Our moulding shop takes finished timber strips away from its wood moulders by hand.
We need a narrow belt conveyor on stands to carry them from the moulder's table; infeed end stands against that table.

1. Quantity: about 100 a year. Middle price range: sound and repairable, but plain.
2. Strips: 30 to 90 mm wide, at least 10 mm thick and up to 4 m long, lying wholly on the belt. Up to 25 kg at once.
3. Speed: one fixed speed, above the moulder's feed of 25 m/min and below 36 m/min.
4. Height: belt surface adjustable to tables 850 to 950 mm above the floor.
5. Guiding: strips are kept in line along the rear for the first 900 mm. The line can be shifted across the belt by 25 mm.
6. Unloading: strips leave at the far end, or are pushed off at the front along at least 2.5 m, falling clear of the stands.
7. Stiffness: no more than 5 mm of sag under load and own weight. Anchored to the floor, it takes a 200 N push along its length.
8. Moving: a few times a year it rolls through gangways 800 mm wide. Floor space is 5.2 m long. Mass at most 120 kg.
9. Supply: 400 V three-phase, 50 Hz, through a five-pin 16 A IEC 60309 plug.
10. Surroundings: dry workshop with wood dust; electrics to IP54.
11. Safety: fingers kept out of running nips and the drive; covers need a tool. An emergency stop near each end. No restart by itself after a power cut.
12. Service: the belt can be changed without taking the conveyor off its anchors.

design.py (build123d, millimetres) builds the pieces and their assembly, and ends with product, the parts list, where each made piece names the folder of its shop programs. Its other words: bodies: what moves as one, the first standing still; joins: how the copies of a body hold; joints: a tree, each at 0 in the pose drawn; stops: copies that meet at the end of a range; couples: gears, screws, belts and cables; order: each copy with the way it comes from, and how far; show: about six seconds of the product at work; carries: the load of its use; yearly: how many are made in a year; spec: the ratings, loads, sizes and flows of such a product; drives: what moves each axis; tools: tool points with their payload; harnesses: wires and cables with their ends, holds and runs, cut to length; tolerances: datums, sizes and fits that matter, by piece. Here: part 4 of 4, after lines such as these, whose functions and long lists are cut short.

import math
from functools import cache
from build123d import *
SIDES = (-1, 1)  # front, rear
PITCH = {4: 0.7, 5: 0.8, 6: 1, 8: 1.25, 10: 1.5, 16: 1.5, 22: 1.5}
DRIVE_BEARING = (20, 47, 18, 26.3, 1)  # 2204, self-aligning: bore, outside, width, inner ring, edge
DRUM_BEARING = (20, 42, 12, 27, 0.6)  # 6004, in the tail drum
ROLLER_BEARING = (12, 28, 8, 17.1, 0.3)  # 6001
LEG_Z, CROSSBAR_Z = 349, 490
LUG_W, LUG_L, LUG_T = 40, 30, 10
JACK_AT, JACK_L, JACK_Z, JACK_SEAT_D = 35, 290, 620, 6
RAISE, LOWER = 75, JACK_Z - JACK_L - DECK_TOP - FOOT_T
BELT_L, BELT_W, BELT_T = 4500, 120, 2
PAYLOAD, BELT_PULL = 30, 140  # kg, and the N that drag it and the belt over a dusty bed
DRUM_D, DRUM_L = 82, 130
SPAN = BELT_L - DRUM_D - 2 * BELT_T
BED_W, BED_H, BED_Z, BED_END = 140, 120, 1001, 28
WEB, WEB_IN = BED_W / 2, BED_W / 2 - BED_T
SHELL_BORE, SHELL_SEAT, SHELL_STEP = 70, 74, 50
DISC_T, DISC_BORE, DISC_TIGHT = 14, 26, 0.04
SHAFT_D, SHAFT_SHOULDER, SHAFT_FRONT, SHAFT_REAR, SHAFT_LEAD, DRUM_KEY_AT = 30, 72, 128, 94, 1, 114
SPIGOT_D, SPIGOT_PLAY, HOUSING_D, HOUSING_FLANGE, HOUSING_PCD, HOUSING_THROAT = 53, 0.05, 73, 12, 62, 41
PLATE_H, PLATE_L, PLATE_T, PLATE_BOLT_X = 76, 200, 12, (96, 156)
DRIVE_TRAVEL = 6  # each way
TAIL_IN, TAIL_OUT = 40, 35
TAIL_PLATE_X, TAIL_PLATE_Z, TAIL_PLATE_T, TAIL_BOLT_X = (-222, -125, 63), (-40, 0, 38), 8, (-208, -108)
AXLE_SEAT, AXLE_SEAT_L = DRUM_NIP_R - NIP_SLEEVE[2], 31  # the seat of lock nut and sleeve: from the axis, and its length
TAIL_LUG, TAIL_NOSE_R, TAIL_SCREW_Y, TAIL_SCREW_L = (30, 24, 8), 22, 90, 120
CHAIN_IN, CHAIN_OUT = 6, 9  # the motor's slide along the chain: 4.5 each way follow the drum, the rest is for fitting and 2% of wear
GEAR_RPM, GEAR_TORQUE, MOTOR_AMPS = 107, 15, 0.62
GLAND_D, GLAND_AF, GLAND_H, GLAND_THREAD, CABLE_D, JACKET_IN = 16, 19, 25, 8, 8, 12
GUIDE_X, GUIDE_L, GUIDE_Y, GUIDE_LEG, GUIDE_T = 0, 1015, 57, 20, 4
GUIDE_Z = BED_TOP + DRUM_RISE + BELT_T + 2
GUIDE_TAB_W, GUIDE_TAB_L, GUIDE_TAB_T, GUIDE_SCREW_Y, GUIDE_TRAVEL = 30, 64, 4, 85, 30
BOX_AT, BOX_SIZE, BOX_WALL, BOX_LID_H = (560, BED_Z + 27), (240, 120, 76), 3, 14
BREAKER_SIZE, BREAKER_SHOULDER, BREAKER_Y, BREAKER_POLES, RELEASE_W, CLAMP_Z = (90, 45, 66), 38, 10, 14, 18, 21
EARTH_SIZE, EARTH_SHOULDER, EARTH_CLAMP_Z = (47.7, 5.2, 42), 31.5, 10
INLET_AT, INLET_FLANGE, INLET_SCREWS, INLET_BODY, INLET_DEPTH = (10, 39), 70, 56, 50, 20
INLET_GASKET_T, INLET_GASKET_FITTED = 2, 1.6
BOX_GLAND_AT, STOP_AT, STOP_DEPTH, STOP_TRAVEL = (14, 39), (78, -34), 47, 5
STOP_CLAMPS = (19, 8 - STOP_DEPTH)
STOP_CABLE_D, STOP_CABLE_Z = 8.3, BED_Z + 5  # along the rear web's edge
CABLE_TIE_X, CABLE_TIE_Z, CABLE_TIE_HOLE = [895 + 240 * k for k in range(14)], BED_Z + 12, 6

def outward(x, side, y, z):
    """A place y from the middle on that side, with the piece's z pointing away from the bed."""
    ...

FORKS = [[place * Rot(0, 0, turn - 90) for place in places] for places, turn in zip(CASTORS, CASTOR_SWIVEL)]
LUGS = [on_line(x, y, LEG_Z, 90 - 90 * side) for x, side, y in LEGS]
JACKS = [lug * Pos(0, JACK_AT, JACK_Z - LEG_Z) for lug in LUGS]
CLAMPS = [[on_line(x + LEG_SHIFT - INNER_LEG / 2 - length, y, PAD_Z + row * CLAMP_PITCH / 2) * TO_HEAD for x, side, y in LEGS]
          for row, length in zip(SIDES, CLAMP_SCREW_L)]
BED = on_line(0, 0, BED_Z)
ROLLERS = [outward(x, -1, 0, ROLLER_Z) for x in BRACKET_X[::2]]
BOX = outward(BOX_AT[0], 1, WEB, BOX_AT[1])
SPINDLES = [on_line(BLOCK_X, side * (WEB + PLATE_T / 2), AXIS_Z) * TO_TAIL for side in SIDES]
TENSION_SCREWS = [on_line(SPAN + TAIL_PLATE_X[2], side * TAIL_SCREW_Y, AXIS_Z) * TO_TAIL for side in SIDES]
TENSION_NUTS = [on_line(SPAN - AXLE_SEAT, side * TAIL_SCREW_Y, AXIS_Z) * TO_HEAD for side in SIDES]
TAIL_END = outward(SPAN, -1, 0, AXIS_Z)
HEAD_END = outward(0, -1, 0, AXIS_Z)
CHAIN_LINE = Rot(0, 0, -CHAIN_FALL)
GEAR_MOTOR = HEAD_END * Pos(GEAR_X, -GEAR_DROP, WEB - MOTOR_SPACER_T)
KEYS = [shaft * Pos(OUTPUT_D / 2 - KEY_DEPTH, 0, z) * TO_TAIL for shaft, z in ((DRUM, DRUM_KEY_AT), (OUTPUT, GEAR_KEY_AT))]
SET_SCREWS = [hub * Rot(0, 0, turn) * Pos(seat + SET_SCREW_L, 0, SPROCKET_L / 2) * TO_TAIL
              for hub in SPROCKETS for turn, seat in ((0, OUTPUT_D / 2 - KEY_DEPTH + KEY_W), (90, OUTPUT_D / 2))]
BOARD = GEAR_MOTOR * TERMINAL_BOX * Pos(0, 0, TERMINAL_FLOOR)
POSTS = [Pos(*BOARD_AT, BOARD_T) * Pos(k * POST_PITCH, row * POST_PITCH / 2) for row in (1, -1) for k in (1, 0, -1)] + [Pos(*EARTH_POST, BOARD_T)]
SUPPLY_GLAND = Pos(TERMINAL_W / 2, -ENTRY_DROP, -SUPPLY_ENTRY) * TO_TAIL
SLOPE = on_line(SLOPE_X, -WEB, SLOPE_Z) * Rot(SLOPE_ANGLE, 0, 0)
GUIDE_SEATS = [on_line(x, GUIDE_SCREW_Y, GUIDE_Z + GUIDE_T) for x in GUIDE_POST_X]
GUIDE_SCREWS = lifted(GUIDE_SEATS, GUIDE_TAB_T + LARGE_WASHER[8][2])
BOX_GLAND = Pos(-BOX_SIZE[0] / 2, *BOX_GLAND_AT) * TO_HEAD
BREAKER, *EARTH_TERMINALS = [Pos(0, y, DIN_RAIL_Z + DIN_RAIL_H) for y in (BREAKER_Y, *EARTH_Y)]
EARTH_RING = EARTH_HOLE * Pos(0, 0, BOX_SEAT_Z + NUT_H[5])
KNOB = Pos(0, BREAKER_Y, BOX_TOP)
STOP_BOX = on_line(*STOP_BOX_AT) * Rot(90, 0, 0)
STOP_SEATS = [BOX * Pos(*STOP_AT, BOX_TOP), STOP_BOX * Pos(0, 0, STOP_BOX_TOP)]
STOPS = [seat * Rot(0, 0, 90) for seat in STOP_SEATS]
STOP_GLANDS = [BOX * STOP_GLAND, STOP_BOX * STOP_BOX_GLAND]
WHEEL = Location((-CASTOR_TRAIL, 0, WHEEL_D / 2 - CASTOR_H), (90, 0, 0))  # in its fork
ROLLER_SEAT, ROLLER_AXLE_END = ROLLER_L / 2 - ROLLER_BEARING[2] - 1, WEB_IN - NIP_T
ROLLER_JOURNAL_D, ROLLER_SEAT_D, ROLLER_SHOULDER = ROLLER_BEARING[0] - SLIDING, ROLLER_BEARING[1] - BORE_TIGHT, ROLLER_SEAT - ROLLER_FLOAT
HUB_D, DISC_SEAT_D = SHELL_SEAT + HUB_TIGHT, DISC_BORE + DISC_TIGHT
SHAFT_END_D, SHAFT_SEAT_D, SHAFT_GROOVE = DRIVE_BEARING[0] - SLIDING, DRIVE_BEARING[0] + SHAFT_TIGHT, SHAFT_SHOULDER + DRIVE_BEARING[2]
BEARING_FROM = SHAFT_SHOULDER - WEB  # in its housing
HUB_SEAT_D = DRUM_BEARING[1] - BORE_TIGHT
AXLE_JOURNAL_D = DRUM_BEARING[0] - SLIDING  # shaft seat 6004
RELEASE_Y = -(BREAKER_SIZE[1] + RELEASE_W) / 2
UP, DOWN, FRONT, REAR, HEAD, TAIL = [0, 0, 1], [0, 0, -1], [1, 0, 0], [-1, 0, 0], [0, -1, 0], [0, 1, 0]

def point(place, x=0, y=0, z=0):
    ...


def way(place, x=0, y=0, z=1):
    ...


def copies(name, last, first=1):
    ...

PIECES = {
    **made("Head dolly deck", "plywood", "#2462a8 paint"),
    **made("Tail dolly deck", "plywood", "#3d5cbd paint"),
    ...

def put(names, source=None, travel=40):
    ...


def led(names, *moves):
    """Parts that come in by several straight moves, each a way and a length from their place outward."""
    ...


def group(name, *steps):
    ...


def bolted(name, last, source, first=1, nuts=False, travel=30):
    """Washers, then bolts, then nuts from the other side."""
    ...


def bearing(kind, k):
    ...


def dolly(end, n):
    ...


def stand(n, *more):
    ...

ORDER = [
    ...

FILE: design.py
    put("@tail end", TAIL, 220), put(copies("Cross tie", 6, 5), DOWN, 80), *bolted("Tail plate", 2, FRONT), *bolted("Tail plate", 4, REAR, 3),
    {"put": ["Belt-1"], "in_place": "threaded"},  # drawn in open and hot-spliced on the bed; a new belt likewise, with nothing taken off
    *[group(f"roller {k}", put(f"Roller tube-{k}"), put(f"Roller axle-{k}", FRONT, 150),
            put(bearing("Roller", 2 * k - 1), FRONT), put(bearing("Roller", 2 * k), REAR)) for k in (1, 2)],
    *[group(f"guarded roller {k}", put(f"Nip guard-{k}"), put(f"@roller {k}", UP)) for k in (1, 2)],
    put("@guarded roller 1", DOWN, 60), put("@guarded roller 2", DOWN, 60), put(copies("Motor tie", 2), DOWN), *bolted("Tie", 8, REAR, 5),
    put(copies("Slope bracket", 4), FRONT), *bolted("Bracket", 8, FRONT, travel=21), put(copies("Bracket nut", 2), REAR, 15),

    # stands
    stand(1), stand(2, put("Stop bracket-1", TAIL)), put("@stand 1", DOWN, 60), put("@stand 2", DOWN, 60),
    *bolted("Stand", 2, FRONT), *bolted("Stand", 6, REAR, 3),
    *[led([f"Stand nut-{k}"], (REAR if k < 3 else FRONT, 20), (HEAD, 45), (DOWN, 40)) for k in range(1, 7)],

    # drive
    put("Motor plate-1", FRONT), *bolted("Motor plate", 2, FRONT),
    group("gear motor", put([f"Gear motor {part}-1" for part in ("case", "shaft", "stator", "fan cowl", "terminal board")]), put("Motor spacer-1", FRONT, 50)),
    put("@gear motor", REAR, 60), *bolted("Flange", 4, FRONT),
    *[put(f"Key-{k}", way(place), 8) for k, place in enumerate(KEYS, 1)],
    put(copies("Sprocket", 2), FRONT),
    *[put(f"Set screw-{k}", way(place), 12) for k, place in enumerate(SET_SCREWS, 1)],
    {"put": ["Roller chain-1"], "in_place": "wound"},  # closed by its connecting link
    group("chain guard", put("Guard face-1"), put("Guard rim-1", REAR), put("Guard rim-2", REAR, 60), put("Guard back-1", REAR),
          put(copies("Guard tab", 2), REAR)),
    put("@chain guard", FRONT, 60), *bolted("Guard", 2, FRONT),

    # sloping plate and guide
    put("Sloping plate-1", way(SLOPE)), put(copies("Slope washer", 8), way(SLOPE)), put(copies("Slope screw", 8), way(SLOPE)),
    group("side guide", put("Side guide-1"), put(copies("Guide tab", 2), UP)),
    put("@side guide", UP), put(copies("Guide washer", 2), UP), put(copies("Guide screw", 2), UP),

    # electrics
    put("DIN rail-1", REAR, 90), put(copies("DIN rail screw", 2), REAR),
    put("Motor protection switch-1", REAR, 90), put(copies("Earth terminal", 2), REAR, 90),
    put(["Power inlet-1", "Inlet gasket-1"], TAIL), put(copies("Inlet screw", 4), TAIL, 70), led(copies("Inlet nut", 4), (HEAD, 25), (REAR, 90)),
    put("Cable gland-1", HEAD), put("Gland locknut-1", TAIL, 10),
    put("Stop cable gland-1", DOWN), put("Gland locknut-2", UP, 10),
    group("stop box", put("Stop box-1"), put("Stop cable gland-2", HEAD), put("Gland locknut-3", TAIL, 10)),
    put("@stop box", FRONT), put(copies("Stop box screw", 4), REAR),
    put("Cable gland-2", TAIL, 15), put("Cable gland-3", HEAD), put("Gland plug-1", HEAD),
    put(copies("Terminal nut", len(POSTS)), DOWN), put("Earth washer-1", REAR, 90), put("Earth nut-2", REAR, 90),
    put("Terminal box lid-1", DOWN), put(copies("Terminal lid screw", 4), DOWN),
    *[group(lid.lower(), put(f"{lid}-1"), put([f"Emergency stop body-{k}", f"Emergency stop head-{k}"], outside),
            put(f"Emergency stop nut-{k}", inside), put(f"Emergency stop contacts-{k}", inside))
      for k, lid, outside, inside in ((1, "Switch box lid", REAR, FRONT), (2, "Stop box lid", FRONT, REAR))],
    put("@stop box lid", FRONT, 60), put(copies("Stop lid screw", 4), FRONT),
    put("@switch box lid", REAR, 60), put(copies("Box lid screw", 4), REAR), put("Knob seal-1", REAR), put("Switch knob-1", REAR),

    # legs and dollies
    *[step for k in range(1, 5) for step in (group(f"leg {k}", put(f"Foot plate-{k}"), put(f"Inner leg-{k}", UP)), put(f"@leg {k}", DOWN, 200))],
    put(copies("Lower clamp screw", 4) + copies("Upper clamp screw", 4), HEAD), put(copies("Jack screw", 4), UP, 60),
    dolly("Head", 1), dolly("Tail", 2), put("@head dolly", DOWN), put("@tail dolly", DOWN),
]


def listed(steps):
    return [name for step in steps for name in (listed(step["steps"]) if "group" in step else step["put"]) if name[0] != "@"]


def joint(name, kind, on, at, axis, **more):
    return {"name": name, "type": kind, "on": on, "moves": name, "at": at, "axis": axis, **more}


CASTOR_LIST = [(end, k, fork) for end, forks in zip(("Head", "Tail"), FORKS) for k, fork in enumerate(forks, 1)]
LEG_CLAMPS = [(f"{row.lower()} clamp {k}", f"{row} clamp screw-{k}", place) for row, places in zip(("Lower", "Upper"), CLAMPS) for k, place in enumerate(places, 1)]
CLAMP_JOINTS = [name for name, screw, place in LEG_CLAMPS] + ["guide screw 1", "guide screw 2"]
TURNS_A_MM = 360 / PITCH[8]  # degrees of a take-up's screw
LOCK_NUT_RUN = TAIL_SCREW_L - TAIL_PLATE_X[2] - AXLE_SEAT + PITCH[8]  # until it is off the tension screw
UNLOCKED = {f"lock nut {k}": (TAIL_IN + 1) * TURNS_A_MM for k in (1, 2)}
JACK_IN = JACK_Z - LEG_Z - LUG_T  # until its head meets the lug
JACK_RANGE = [travel * 360 / PITCH[10] for travel in (PITCH[10] - LOWER, JACK_L - JACK_IN + PITCH[10])]  # from a turn above the foot

BODIES = {
    "feet": ["Head dolly deck-1", "Tail dolly deck-1", *copies("Head castor plate", 4), *copies("Tail castor plate", 4),
             *copies("Castor screw", 32), *copies("Foot plate", 4), *copies("Inner leg", 4)],
    "chain take-up": [*[f"Gear motor {part}-1" for part in ("case", "stator", "fan cowl", "terminal board")], *copies("Terminal nut", len(POSTS)),
                      "Terminal box lid-1", *copies("Terminal lid screw", 4), *copies("Cable gland", 3, 2), "Gland plug-1",
                      "Motor spacer-1", *copies("Flange washer", 4), *copies("Flange bolt", 4)],
    "motor": ["Gear motor shaft-1", "Key-2", "Sprocket-2", *copies("Set screw", 4, 3)],
    "drive take-up": [*copies("Drum plate", 2), *copies("Guide pin", 2), *copies("Nut bar", 2), *copies("Drive nip guard", 2),
                      *copies("Drum plate washer", 4), *copies("Drum plate bolt", 4),
                      "Front bearing housing-1", "Rear bearing housing-1", *copies("Housing screw", 8),
                      *copies("Drive bearing outer ring", 2), "Bore circlip-1",
                      "Guard face-1", *copies("Guard rim", 2), "Guard back-1", *copies("Guard tab", 2)],
    "drive drum": ["Drum shell-1", "Drive shaft-1", *copies("Drum disc", 2), *copies("Drive bearing inner ring", 2), *copies("Shaft circlip", 2),
                   "Key-1", "Sprocket-1", *copies("Set screw", 2)],
    "tail take-up": ["Tail axle-1", *copies("Drum bearing inner ring", 2), *copies("Shaft circlip", 4, 3),
                     "Tail nip guard-1", *[name for part in ("sleeve", "washer", "bolt") for name in copies(f"Nip guard {part}", 2)]],
    "tail drum": ["Drum shell-2", *copies("Tail hub", 2), *copies("Drum bearing outer ring", 2)],
    **{f"return roller {k}": [f"Roller tube-{k}", *copies("Roller bearing outer ring", 2 * k, 2 * k - 1)] for k in (1, 2)},
    **{f"take-up spindle {k}": [f"Take-up spindle-{k}", f"Spindle clip-{k}"] for k in (1, 2)},
    **{f"tension screw {k}": [f"Tension screw-{k}", f"Collar nut-{k}"] for k in (1, 2)},
    **{f"lock nut {k}": [f"Tension lock nut-{k}"] for k in (1, 2)},
    "side guide": ["Side guide-1", *copies("Guide tab", 2)],
    **{f"guide screw {k}": [f"Guide screw-{k}"] for k in (1, 2)},
    **{name: [screw] for name, screw, place in LEG_CLAMPS},
    **{f"jack screw {k}": [f"Jack screw-{k}"] for k in range(1, 5)},
    "switch": ["Switch knob-1"],
    **{f"emergency stop {k}": [f"Emergency stop head-{k}"] for k in (1, 2)},
    **{f"{end.lower()} {part} {k}": [f"{end} castor {part}-{k}"] for end, k, fork in CASTOR_LIST for part in ("fork", "wheel")},
}
BODIES["frame"] = [name for name in listed(ORDER) if not any(name in body for body in BODIES.values())]

JOINTS = [
    # Each leg is set by itself, by its jack screw, and pulls right out past this range.
    joint("height", "slide", "feet", point(LUGS[0]), UP, moves="frame", range=[-LOWER, RAISE], comes_out=True,
          holds_by=["Upper clamp screw-1", "Inner leg-1"], after={name: 180 for name, screw, place in LEG_CLAMPS}),
    # The chain is set last, with the guard off: the gear motor slides along it in the motor plate's slots, and its four flange bolts clamp it.
    joint("chain take-up", "slide", "frame", point(GEAR_MOTOR), way(HEAD_END * CHAIN_LINE, 1, 0, 0), range=[-CHAIN_IN, CHAIN_OUT],
          holds_by=["Motor spacer-1", "Motor plate-1"]),
    joint("motor", "hinge", "chain take-up", point(GEAR_MOTOR), REAR),
    # The bolts of drum plates, guard and gear flange are slackened for this move and then clamp it; the guard goes with the drum.
    joint("drive take-up", "slide", "frame", point(HEAD_END, PLATE_BOLT_X[0]), HEAD, range=[-DRIVE_TRAVEL, DRIVE_TRAVEL], holds_by=["Drum plate-1", "Bed-1"]),
    joint("drive drum", "hinge", "drive take-up", point(HEAD_END), REAR),
    joint("tail take-up", "slide", "frame", point(TAIL_END), TAIL, range=[-TAIL_IN, TAIL_OUT], after=UNLOCKED),
    joint("tail drum", "hinge", "tail take-up", point(TAIL_END), REAR),
    *[joint(f"return roller {k}", "hinge", "frame", point(place), REAR) for k, place in enumerate(ROLLERS, 1)],
    *[joint(f"take-up spindle {k}", "hinge", "frame", point(place), TAIL, range=[-DRIVE_TRAVEL * TURNS_A_MM, DRIVE_TRAVEL * TURNS_A_MM])
      for k, place in enumerate(SPINDLES, 1)],
    *[joint(f"tension screw {k}", "hinge", "frame", point(place), HEAD, range=[-TAIL_IN * TURNS_A_MM, TAIL_OUT * TURNS_A_MM], after=UNLOCKED)
      for k, place in enumerate(TENSION_SCREWS, 1)],
    *[joint(f"lock nut {k}", "screw", f"tension screw {k}", point(place), HEAD, pitch=PITCH[8], range=[0, LOCK_NUT_RUN * TURNS_A_MM], comes_out=True)
      for k, place in enumerate(TENSION_NUTS, 1)],
    joint("side guide", "slide", "frame", point(GUIDE_SEATS[0]), FRONT, range=[0, GUIDE_TRAVEL],
          holds_by=["Guide tab-1", "Guide post-1"], after={"guide screw 1": 180, "guide screw 2": 180}),
    *[joint(f"guide screw {k}", "screw", "frame", point(place), UP, pitch=PITCH[8], range=[0, 12 * 360], comes_out=True) for k, place in enumerate(GUIDE_SCREWS, 1)],
    *[joint(name, "screw", "frame", point(place), HEAD, pitch=PITCH[8], range=[0, 9 * 360], comes_out=True) for name, screw, place in LEG_CLAMPS],
    *[joint(f"jack screw {k}", "screw", "frame", point(place), UP, pitch=PITCH[10], range=JACK_RANGE, comes_out=True) for k, place in enumerate(JACKS, 1)],
    joint("switch", "hinge", "frame", point(BOX * KNOB), FRONT, range=[0, 90], holds_by=["Switch knob-1", "Motor protection switch-1"]),
    *[joint(f"emergency stop {k}", "slide", "frame", point(place), way(place, z=-1), range=[0, STOP_TRAVEL]) for k, place in enumerate(STOPS, 1)],
    *[joint(f"{end.lower()} fork {k}", "hinge", "feet", point(fork), UP) for end, k, fork in CASTOR_LIST],
    *[joint(f"{end.lower()} wheel {k}", "hinge", f"{end.lower()} fork {k}", point(fork * WHEEL), way(fork * WHEEL)) for end, k, fork in CASTOR_LIST],
]

COUPLES = [
    {"follows": "drive drum", "drive": "motor", "between": ["Sprocket-1", "Sprocket-2"], "belt": "Roller chain-1"},
    {"follows": "tail drum", "drive": "drive drum", "between": ["Drum shell-2", "Drum shell-1"], "belt": "Belt-1"},
    *[{"follows": f"return roller {k}", "drive": "drive drum", "between": [f"Roller tube-{k}", "Drum shell-1"], "belt": "Belt-1", "crossed": True} for k in (1, 2)],
    # The belt is tracked at the tail. The drive drum is squared by its rear spindle, which leaves the chain set; its bearings allow 4 between the sides.
    # Nothing couples the two screws of a take-up: to tension, the fitter turns them alike
    {"follows": "drive take-up", "drive": "take-up spindle 1", "ratio": 1 / TURNS_A_MM, "between": ["Drum plate-1", "Take-up spindle-1"]},
    {"follows": "take-up spindle 2", "drive": "drive take-up", "ratio": TURNS_A_MM, "between": ["Take-up spindle-2", "Drum plate-2"]},
    {"follows": "tail take-up", "drive": "tension screw 1", "ratio": 1 / TURNS_A_MM, "between": ["Tail axle-1", "Tension screw-1"]},
    {"follows": "tension screw 2", "drive": "tail take-up", "ratio": TURNS_A_MM, "between": ["Tension screw-2", "Tail axle-1"]},
]

JOINS = [  # welds are MAG fillets, on a tail lug only where they clear its screw's head and nut; the guard is TIG-welded and dressed
    *[[f"{a}-{k}", f"{b}-{k}", "weld"] for k in range(1, 5) for a, b in (("Inner leg", "Foot plate"), ("Clamp pad", "Upright"), ("Jack lug", "Upright"))],
    *[[f"{bar}-{(k + 1) // 2}", f"Upright-{k}", "weld"] for k in range(1, 5) for bar in ("Crossbar", "Top bar")],
    *[[f"{a}-{k}", f"{b}-{k}", "weld"] for k in (1, 2)
      for a, b in (("Front head plate", "Top bar"), ("Rear head plate", "Top bar"), ("Tail lug", "Tail plate"), ("Drive nip guard", "Nut bar"))],
    *[[f"{a}-{k}", f"{b}-1", "weld"] for k in (1, 2)
      for a, b in (("Guard rim", "Guard face"), ("Guard rim", "Guard back"), ("Guard tab", "Guard back"), ("Guide tab", "Side guide"))],
    *[[f"Guide weld nut-{k}", f"Guide post-{k}", "weld"] for k in (1, 2)],  # projection welds
    ["Guard rim-1", "Guard rim-2", "weld"], ["Stop bracket-1", "Top bar-2", "weld"],
    *[[f"Foot plate-{k}", f"{end} dolly deck-1", "rests"] for k, end in enumerate(("Head", "Head", "Tail", "Tail"), 1)],
    *[[f"Tail hub-{k}", "Drum shell-2", "press"] for k in (1, 2)],
    *[[f"Drum disc-{k}", seat, "press"] for k in (1, 2) for seat in ("Drive shaft-1", "Drum shell-1")],
    *[[f"Drive bearing inner ring-{k}", "Drive shaft-1", "press"] for k in (1, 2)],
    *[[f"{a}-{k}", f"{b}-{k}", "press"] for k in (1, 2) for a, b in (("Drum bearing outer ring", "Tail hub"), ("Guide pin", "Drum plate"))],
    *[[f"Roller bearing outer ring-{k}", f"Roller tube-{(k + 1) // 2}", "press"] for k in range(1, 5)],
    ["Motor protection switch-1", "DIN rail-1", "snap"],
    *[[name, "DIN rail-1", "snap"] for name in copies("Earth terminal", 2)],  # hooked on, then clamped by the screw in their foot
    ["Gland plug-1", "Cable gland-3", "press"],  # pushed in by hand, then squeezed by the gland's dome nut
]


def ferrule(name, place, at, side):
    """A clamp whose wire leaves along the place's x, toward that side."""
    return {"on": name, "by": "ferrule", "at": point(place, *at), "out": way(place, side, 0, 0)}


def ring(name, d, place):
    return {"on": name, "by": f"ring M{d}", "at": point(place), "out": way(place, 1, 0, 0), "row": way(place)}


def held(name, place):
    return {"by": name, "at": point(place, z=GLAND_H / 2), "along": way(place)}


def stripped(body, gland):
    """Where a cable's jacket ends, inside its gland."""
    return {"by": "strip", "body": body, "at": point(gland, z=-JACKET_IN), "along": way(gland)}


PHASES = {"1": "brown", "2": "black", "3": "grey"}
POLES = dict(zip(PHASES, (-BREAKER_POLES, 0, BREAKER_POLES)))
INLET_CLAMPS = dict(zip((*PHASES, "pe"), ((-14, 4), (-7, -12), (9, 11), (14, -6))))
MOTOR_RINGS = {k: BOARD * post * Rot(0, 0, 90) for k, post in zip((*PHASES, "pe"), POSTS[:3] + POSTS[-1:])}
SWITCH, CLAMP_X = "Motor protection switch-1", BREAKER_SIZE[0] / 2
INLET_BACK = BOX * Pos(BOX_SIZE[0] / 2 + INLET_GASKET_FITTED - INLET_DEPTH, *INLET_AT)
IN_GLAND = JACKET_IN + GLAND_H / 2
CABLE_TIES = {f"tie {k}": {"tie": "Bed-1", "at": point(outward(x, 1, WEB + STOP_CABLE_D / 2, STOP_CABLE_Z)), "along": TAIL}
              for k, x in enumerate(CABLE_TIE_X, 1)}
TIED_RUN = [step for tie in CABLE_TIES for step in (CABLE_TIE_X[1] - CABLE_TIE_X[0], tie)][1:]

# Supply: 400 V three-phase, 50 Hz, fused at 16 A, into the IEC 60309 inlet, whose plug is the isolator; its neutral pin is not used.
# All wires ahead of the motor protection switch are 2.5 mm2, for that fuse; the switch trips on overload and short circuit behind it.
# Gear motor, 0.18 kW, 0.62 A in star: from the motor protection switch by the 4 x 1.5 cable through both glands.
# Emergency stops: their two closed contacts, in series, feed the switch's 400 V undervoltage release (0.02 A) from L1 and L2.
# The one at the infeed has single wires; a 2 x 2.5 cable, tied along the rear web, reaches the one at the tail.
# Earth: from the inlet to the rail's terminals, and from these to the motor and to the stud in the bed.
# Stands, plates and guard are bonded to the bed by lock washers that bite through their paint.
HARNESSES = [
    {"name": "Supply", "after": "Gland plug-1",
     "ends": {**{f"inlet {k}": ferrule("Power inlet-1", INLET_BACK, (0, *spot), -1) for k, spot in INLET_CLAMPS.items()},
              **{f"line {k}": ferrule(SWITCH, BOX * BREAKER, (CLAMP_X, y, CLAMP_Z - 2), 1) for k, y in POLES.items()},
              "earth in": ferrule("Earth terminal-1", BOX * EARTH_TERMINALS[0], (EARTH_SIZE[0] / 2, 0, EARTH_CLAMP_Z), 1)},
     "runs": [*[[f"inlet {k}", 52, f"line {k}"] for k in PHASES], ["inlet pe", 75, "earth in"]],
     "wires": [*[[f"L{k}", f"inlet {k}.1", f"line {k}.1", f"2.5 mm2 {colour}", MOTOR_AMPS] for k, colour in PHASES.items()],
               ["PE", "inlet pe.1", "earth in.1", "2.5 mm2 green-yellow"]]},
    {"name": "Stop circuit", "after": "Gland plug-1",  # twin ferrules at the switch's first two poles
     "ends": {**{f"tap {k}": ferrule(SWITCH, BOX * BREAKER, (CLAMP_X, POLES[k], CLAMP_Z + 2), 1) for k in "12"},
              **{f"release {k}": ferrule(SWITCH, BOX * BREAKER, (CLAMP_X, RELEASE_Y + side * RELEASE_W / 4, CLAMP_Z), 1) for k, side in zip("12", SIDES)},
              **{f"stop {n}{k}": ferrule(f"Emergency stop contacts-{n}", seat, (side * STOP_CLAMPS[0], 0, STOP_CLAMPS[1]), side)
                 for n, seat in enumerate(STOP_SEATS, 1) for k, side in zip("12", SIDES)},
              **{f"jacket {n}": stripped("frame", gland) for n, gland in enumerate(STOP_GLANDS, 1)}},
     "holds": {**{f"gland {n}": held(f"Stop cable gland-{n}", gland) for n, gland in enumerate(STOP_GLANDS, 1)}, **CABLE_TIES},
     "runs": [["tap 1", 125, point(BOX, 64, -6, 58), point(BOX, 44, -14, 72), point(BOX, 36, -38, 64), "stop 11"],
              ["stop 12", 135, point(BOX, 108, -36, 24), point(BOX, 92, -20, 10), point(BOX, 84, 20, 14), "jacket 1"],
              ["jacket 1", IN_GLAND, "gland 1", 312, point(BOX, 112, 114, 26), *TIED_RUN, 355, "gland 2", IN_GLAND, "jacket 2"],
              ["jacket 2", 130, point(STOP_BOX, -20, -16, 12), point(STOP_BOX, -12, 8, 8), point(STOP_BOX, -30, 20, 14), point(STOP_BOX, -42, 10, 24), "stop 21"],
              ["jacket 2", 120, point(STOP_BOX, 0, -22, 22), point(STOP_BOX, 40, -14, 18), "stop 22"],
              ["jacket 1", 100, point(BOX, 74, 0, 18), "release 1"],
              ["release 2", 90, point(BOX, 70, -16, 50), point(BOX, 76, 0, 60), point(BOX, 68, 10, 52), "tap 2"]],
     "wires": [["L1", "tap 1.1", "stop 11.1", "2.5 mm2 red", 0.02],
               ["S", "stop 12.1", "jacket 1.1", "2.5 mm2 black", 0.02], ["S", "jacket 2.1", "stop 21.1", "2.5 mm2 black", 0.02],
               ["D1", "stop 22.1", "jacket 2.2", "2.5 mm2 black", 0.02], ["D1", "jacket 1.2", "release 1.1", "2.5 mm2 black", 0.02],
               ["L2", "release 2.1", "tap 2.1", "2.5 mm2 red", 0.02]],
     "cables": [{"kind": "2x2.5 cable", "d": STOP_CABLE_D, "from": "jacket 1", "to": "jacket 2",  # numbered cores
                 "cores": [[net, k, k, "black", 0.02] for net, k in (("S", "1"), ("D1", "2"))]}]},
    {"name": "Motor cable", "after": "Gland plug-1",
     "ends": {**{f"load {k}": ferrule(SWITCH, BOX * BREAKER, (-CLAMP_X, y, CLAMP_Z), -1) for k, y in POLES.items()},
              "earth out": ferrule("Earth terminal-1", BOX * EARTH_TERMINALS[0], (-EARTH_SIZE[0] / 2, 0, EARTH_CLAMP_Z), -1),
              "box end": stripped("frame", BOX * BOX_GLAND), "motor end": stripped("chain take-up", GEAR_MOTOR * SUPPLY_GLAND),
              **{f"post {k}": ring("Gear motor terminal board-1", 4, post) for k, post in MOTOR_RINGS.items()}},
     "holds": {"box gland": held("Cable gland-1", BOX * BOX_GLAND), "motor gland": held("Cable gland-2", GEAR_MOTOR * SUPPLY_GLAND)},
     "runs": [*[[f"load {k}", 65, "box end"] for k in PHASES], ["earth out", 90, "box end"],
              ["box end", IN_GLAND, "box gland", 275, "motor gland", IN_GLAND, "motor end"],
              *[["motor end", length, f"post {k}"] for k, length in zip(PHASES, (48, 63, 78))],
              ["motor end", 34, "post pe"]],
     "wires": [*[[f"T{k}", f"load {k}.1", f"box end.{k}", f"1.5 mm2 {colour}", MOTOR_AMPS] for k, colour in PHASES.items()],
               *[[f"T{k}", f"motor end.{k}", f"post {k}.1", f"1.5 mm2 {colour}", MOTOR_AMPS] for k, colour in PHASES.items()],
               ["PE", "earth out.1", "box end.4", "1.5 mm2 green-yellow"], ["PE", "motor end.4", "post pe.1", "1.5 mm2 green-yellow"]],
     "cables": [{"kind": "4x1.5 cable", "d": CABLE_D, "from": "box end", "to": "motor end",
                 "cores": [*[[f"T{k}", k, k, colour, MOTOR_AMPS] for k, colour in PHASES.items()], ["PE", "4", "4", "green-yellow"]]}]},
    {"name": "Bed earth", "after": "Gland plug-1",
     "ends": {"rail": ferrule("Earth terminal-2", BOX * EARTH_TERMINALS[1], (-EARTH_SIZE[0] / 2, 0, EARTH_CLAMP_Z), -1),
              "stud": ring("Earth stud-1", 5, EARTH_RING)},
     "runs": [["rail", 38, "stud"]],
     "wires": [["PE", "rail.1", "stud.1", "2.5 mm2 green-yellow"]]},
]


def fit(d, z, size, ra=0.8):
    return {"at": [0, d / 2, z], "size": size, "ra": ra}


def drawing(*features, **more):
    return {"general": "ISO 2768-mK", "features": list(features), **more}


SEAT_MIDDLE, DRIVE_SEAT_MIDDLE = DRUM_BEARING[2] / 2, DRIVE_BEARING[2] / 2
TOLERANCES = {
    "Drive shaft": drawing(*[fit(SHAFT_SEAT_D, k * (SHAFT_SHOULDER + DRIVE_SEAT_MIDDLE), "js6") for k in SIDES],
                           *[fit(DISC_SEAT_D, k * (SHELL_STEP + DISC_T / 2), "js6") for k in SIDES],
                           datums=[[0, SHAFT_SEAT_D / 2, SHAFT_SHOULDER + DRIVE_SEAT_MIDDLE], [0, (SHAFT_SEAT_D + DISC_BORE) / 4, SHAFT_SHOULDER]]),
    "Drum disc": drawing(fit(DISC_BORE, 0, "H7"), fit(HUB_D, 0, "h6")),
    "Tail axle": drawing(*[fit(AXLE_JOURNAL_D, k * (SHELL_STEP + SEAT_MIDDLE), "js7") for k in SIDES]),
    "Tail hub": drawing(fit(HUB_SEAT_D, SEAT_MIDDLE, "JS7"), fit(HUB_D, SEAT_MIDDLE, "h6")),
    "Roller axle": drawing(*[fit(ROLLER_JOURNAL_D, k * (ROLLER_SEAT + ROLLER_BEARING[2] / 2), "js6") for k in SIDES]),
    "Roller tube": drawing(*[fit(ROLLER_SEAT_D, k * (ROLLER_SEAT + ROLLER_BEARING[2] / 2), "JS7") for k in SIDES]),
    "Drum shell": drawing(*[fit(SHELL_SEAT, k * (SHELL_STEP + SEAT_MIDDLE), "H7", 1.6) for k in SIDES]),
    "Drum plate": drawing(fit(SPIGOT_D, PLATE_T / 2, "H7", 1.6)),
    **{f"{side} bearing housing": drawing(fit(DRIVE_BEARING[1], BEARING_FROM + DRIVE_SEAT_MIDDLE, "H7")) for side in ("Front", "Rear")},
}

product = {
    "name": "Belt conveyor 120 x 4500 with stands",
    "yearly": 100,
    "pieces": PIECES,
    "bodies": BODIES,
    "joins": JOINS,
    "joints": JOINTS,
    "couples": COUPLES,
    "stops": [
        {"joint": "height", "at": -LOWER, "between": ["Jack screw-1", "Foot plate-1"]},
        *[{"joint": "drive take-up", "at": k * DRIVE_TRAVEL, "between": ["Drum plate bolt-1", "Bed-1"]} for k in SIDES],
        *[{"joint": "chain take-up", "at": at, "between": ["Flange bolt-1", "Motor plate-1"]} for at in (-CHAIN_IN, CHAIN_OUT)],
        *[{"joint": "tail take-up", "at": at, "between": [name, "Tail plate-1"]} for at, name in ((-TAIL_IN, "Nip guard bolt-1"), (TAIL_OUT, "Tail axle-1"))],
        *[{"joint": "side guide", "at": at, "between": ["Guide tab-1", "Guide screw-1"]} for at in (0, GUIDE_TRAVEL)],
    ],
    "drives": [{"joint": "motor", "by": ["Gear motor case-1", "Gear motor shaft-1"],
                "rated": GEAR_TORQUE, "peak": 2 * GEAR_TORQUE, "speed": 6 * GEAR_RPM, "brake": False}],
    "tools": [{"on": "Belt-1", "at": point(BED, SPAN / 2, 0, BED_H + BELT_T), "payload_kg": PAYLOAD}],
    "carries": [{"on": ["Bed-1"], "newtons": 10 * PAYLOAD}],
    "order": ORDER,
    "harnesses": HARNESSES,
    "tolerances": TOLERANCES,
    "show": [
        {"move": dict.fromkeys(CLAMP_JOINTS, 180), "seconds": 0.3},
        {"move": {"height": -120, "side guide": 20}, "seconds": 1.4},
        {"move": dict.fromkeys(CLAMP_JOINTS, 0), "seconds": 0.3},
        {"move": {"switch": 90}, "seconds": 0.3},
        {"move": {"motor": 2520}, "seconds": 4, "steady": True},
        {"move": {"switch": 0}, "seconds": 0.3},
    ],
    # The belt runs at 28 m/min, away from the drive. Its stretch puts 600 N in each run. With the whole payload at the infeed,
    # the bare drum grips to 280 N at a friction of 0.2, and to 225 N at 0.15; the payload needs 140 N at most.
    "spec": {"grams": 108000, "size": [None, 4610, GUIDE_Z + GUIDE_LEG], "volts": 400, "watts": 180, "ip": 54,
             "mates": [["Motor spacer-1", "PCD 100"], ["Power inlet-1", "IEC 60309 3P+N+E 16 A"], ["Drive shaft-1", "keyed shaft 20"],
                       ["Drive shaft-1", "shaft seat 2204"], *[[f"{side} bearing housing-1", "housing seat 2204"] for side in ("Front", "Rear")],
                       ["Tail axle-1", "shaft seat 6004"], ["Tail hub-1", "housing seat 6004"],
                       ["Roller axle-1", "shaft seat 6001"], ["Roller tube-1", "housing seat 6001"]],
             "loads": [{"on": "Bed-1", "newtons": 10 * PAYLOAD, "way": DOWN, "at": point(BED, SPAN / 2, 0, BED_H)},
                       {"joint": "drive drum", "newton_metres": GEAR_TORQUE}],
             "work": [{"drive": "motor", "by": "motor", "out": "drive drum", "travel": 360, "newtons": BELT_PULL * DRUM_D / 2, "rated": 1000 * GEAR_TORQUE}]},
}
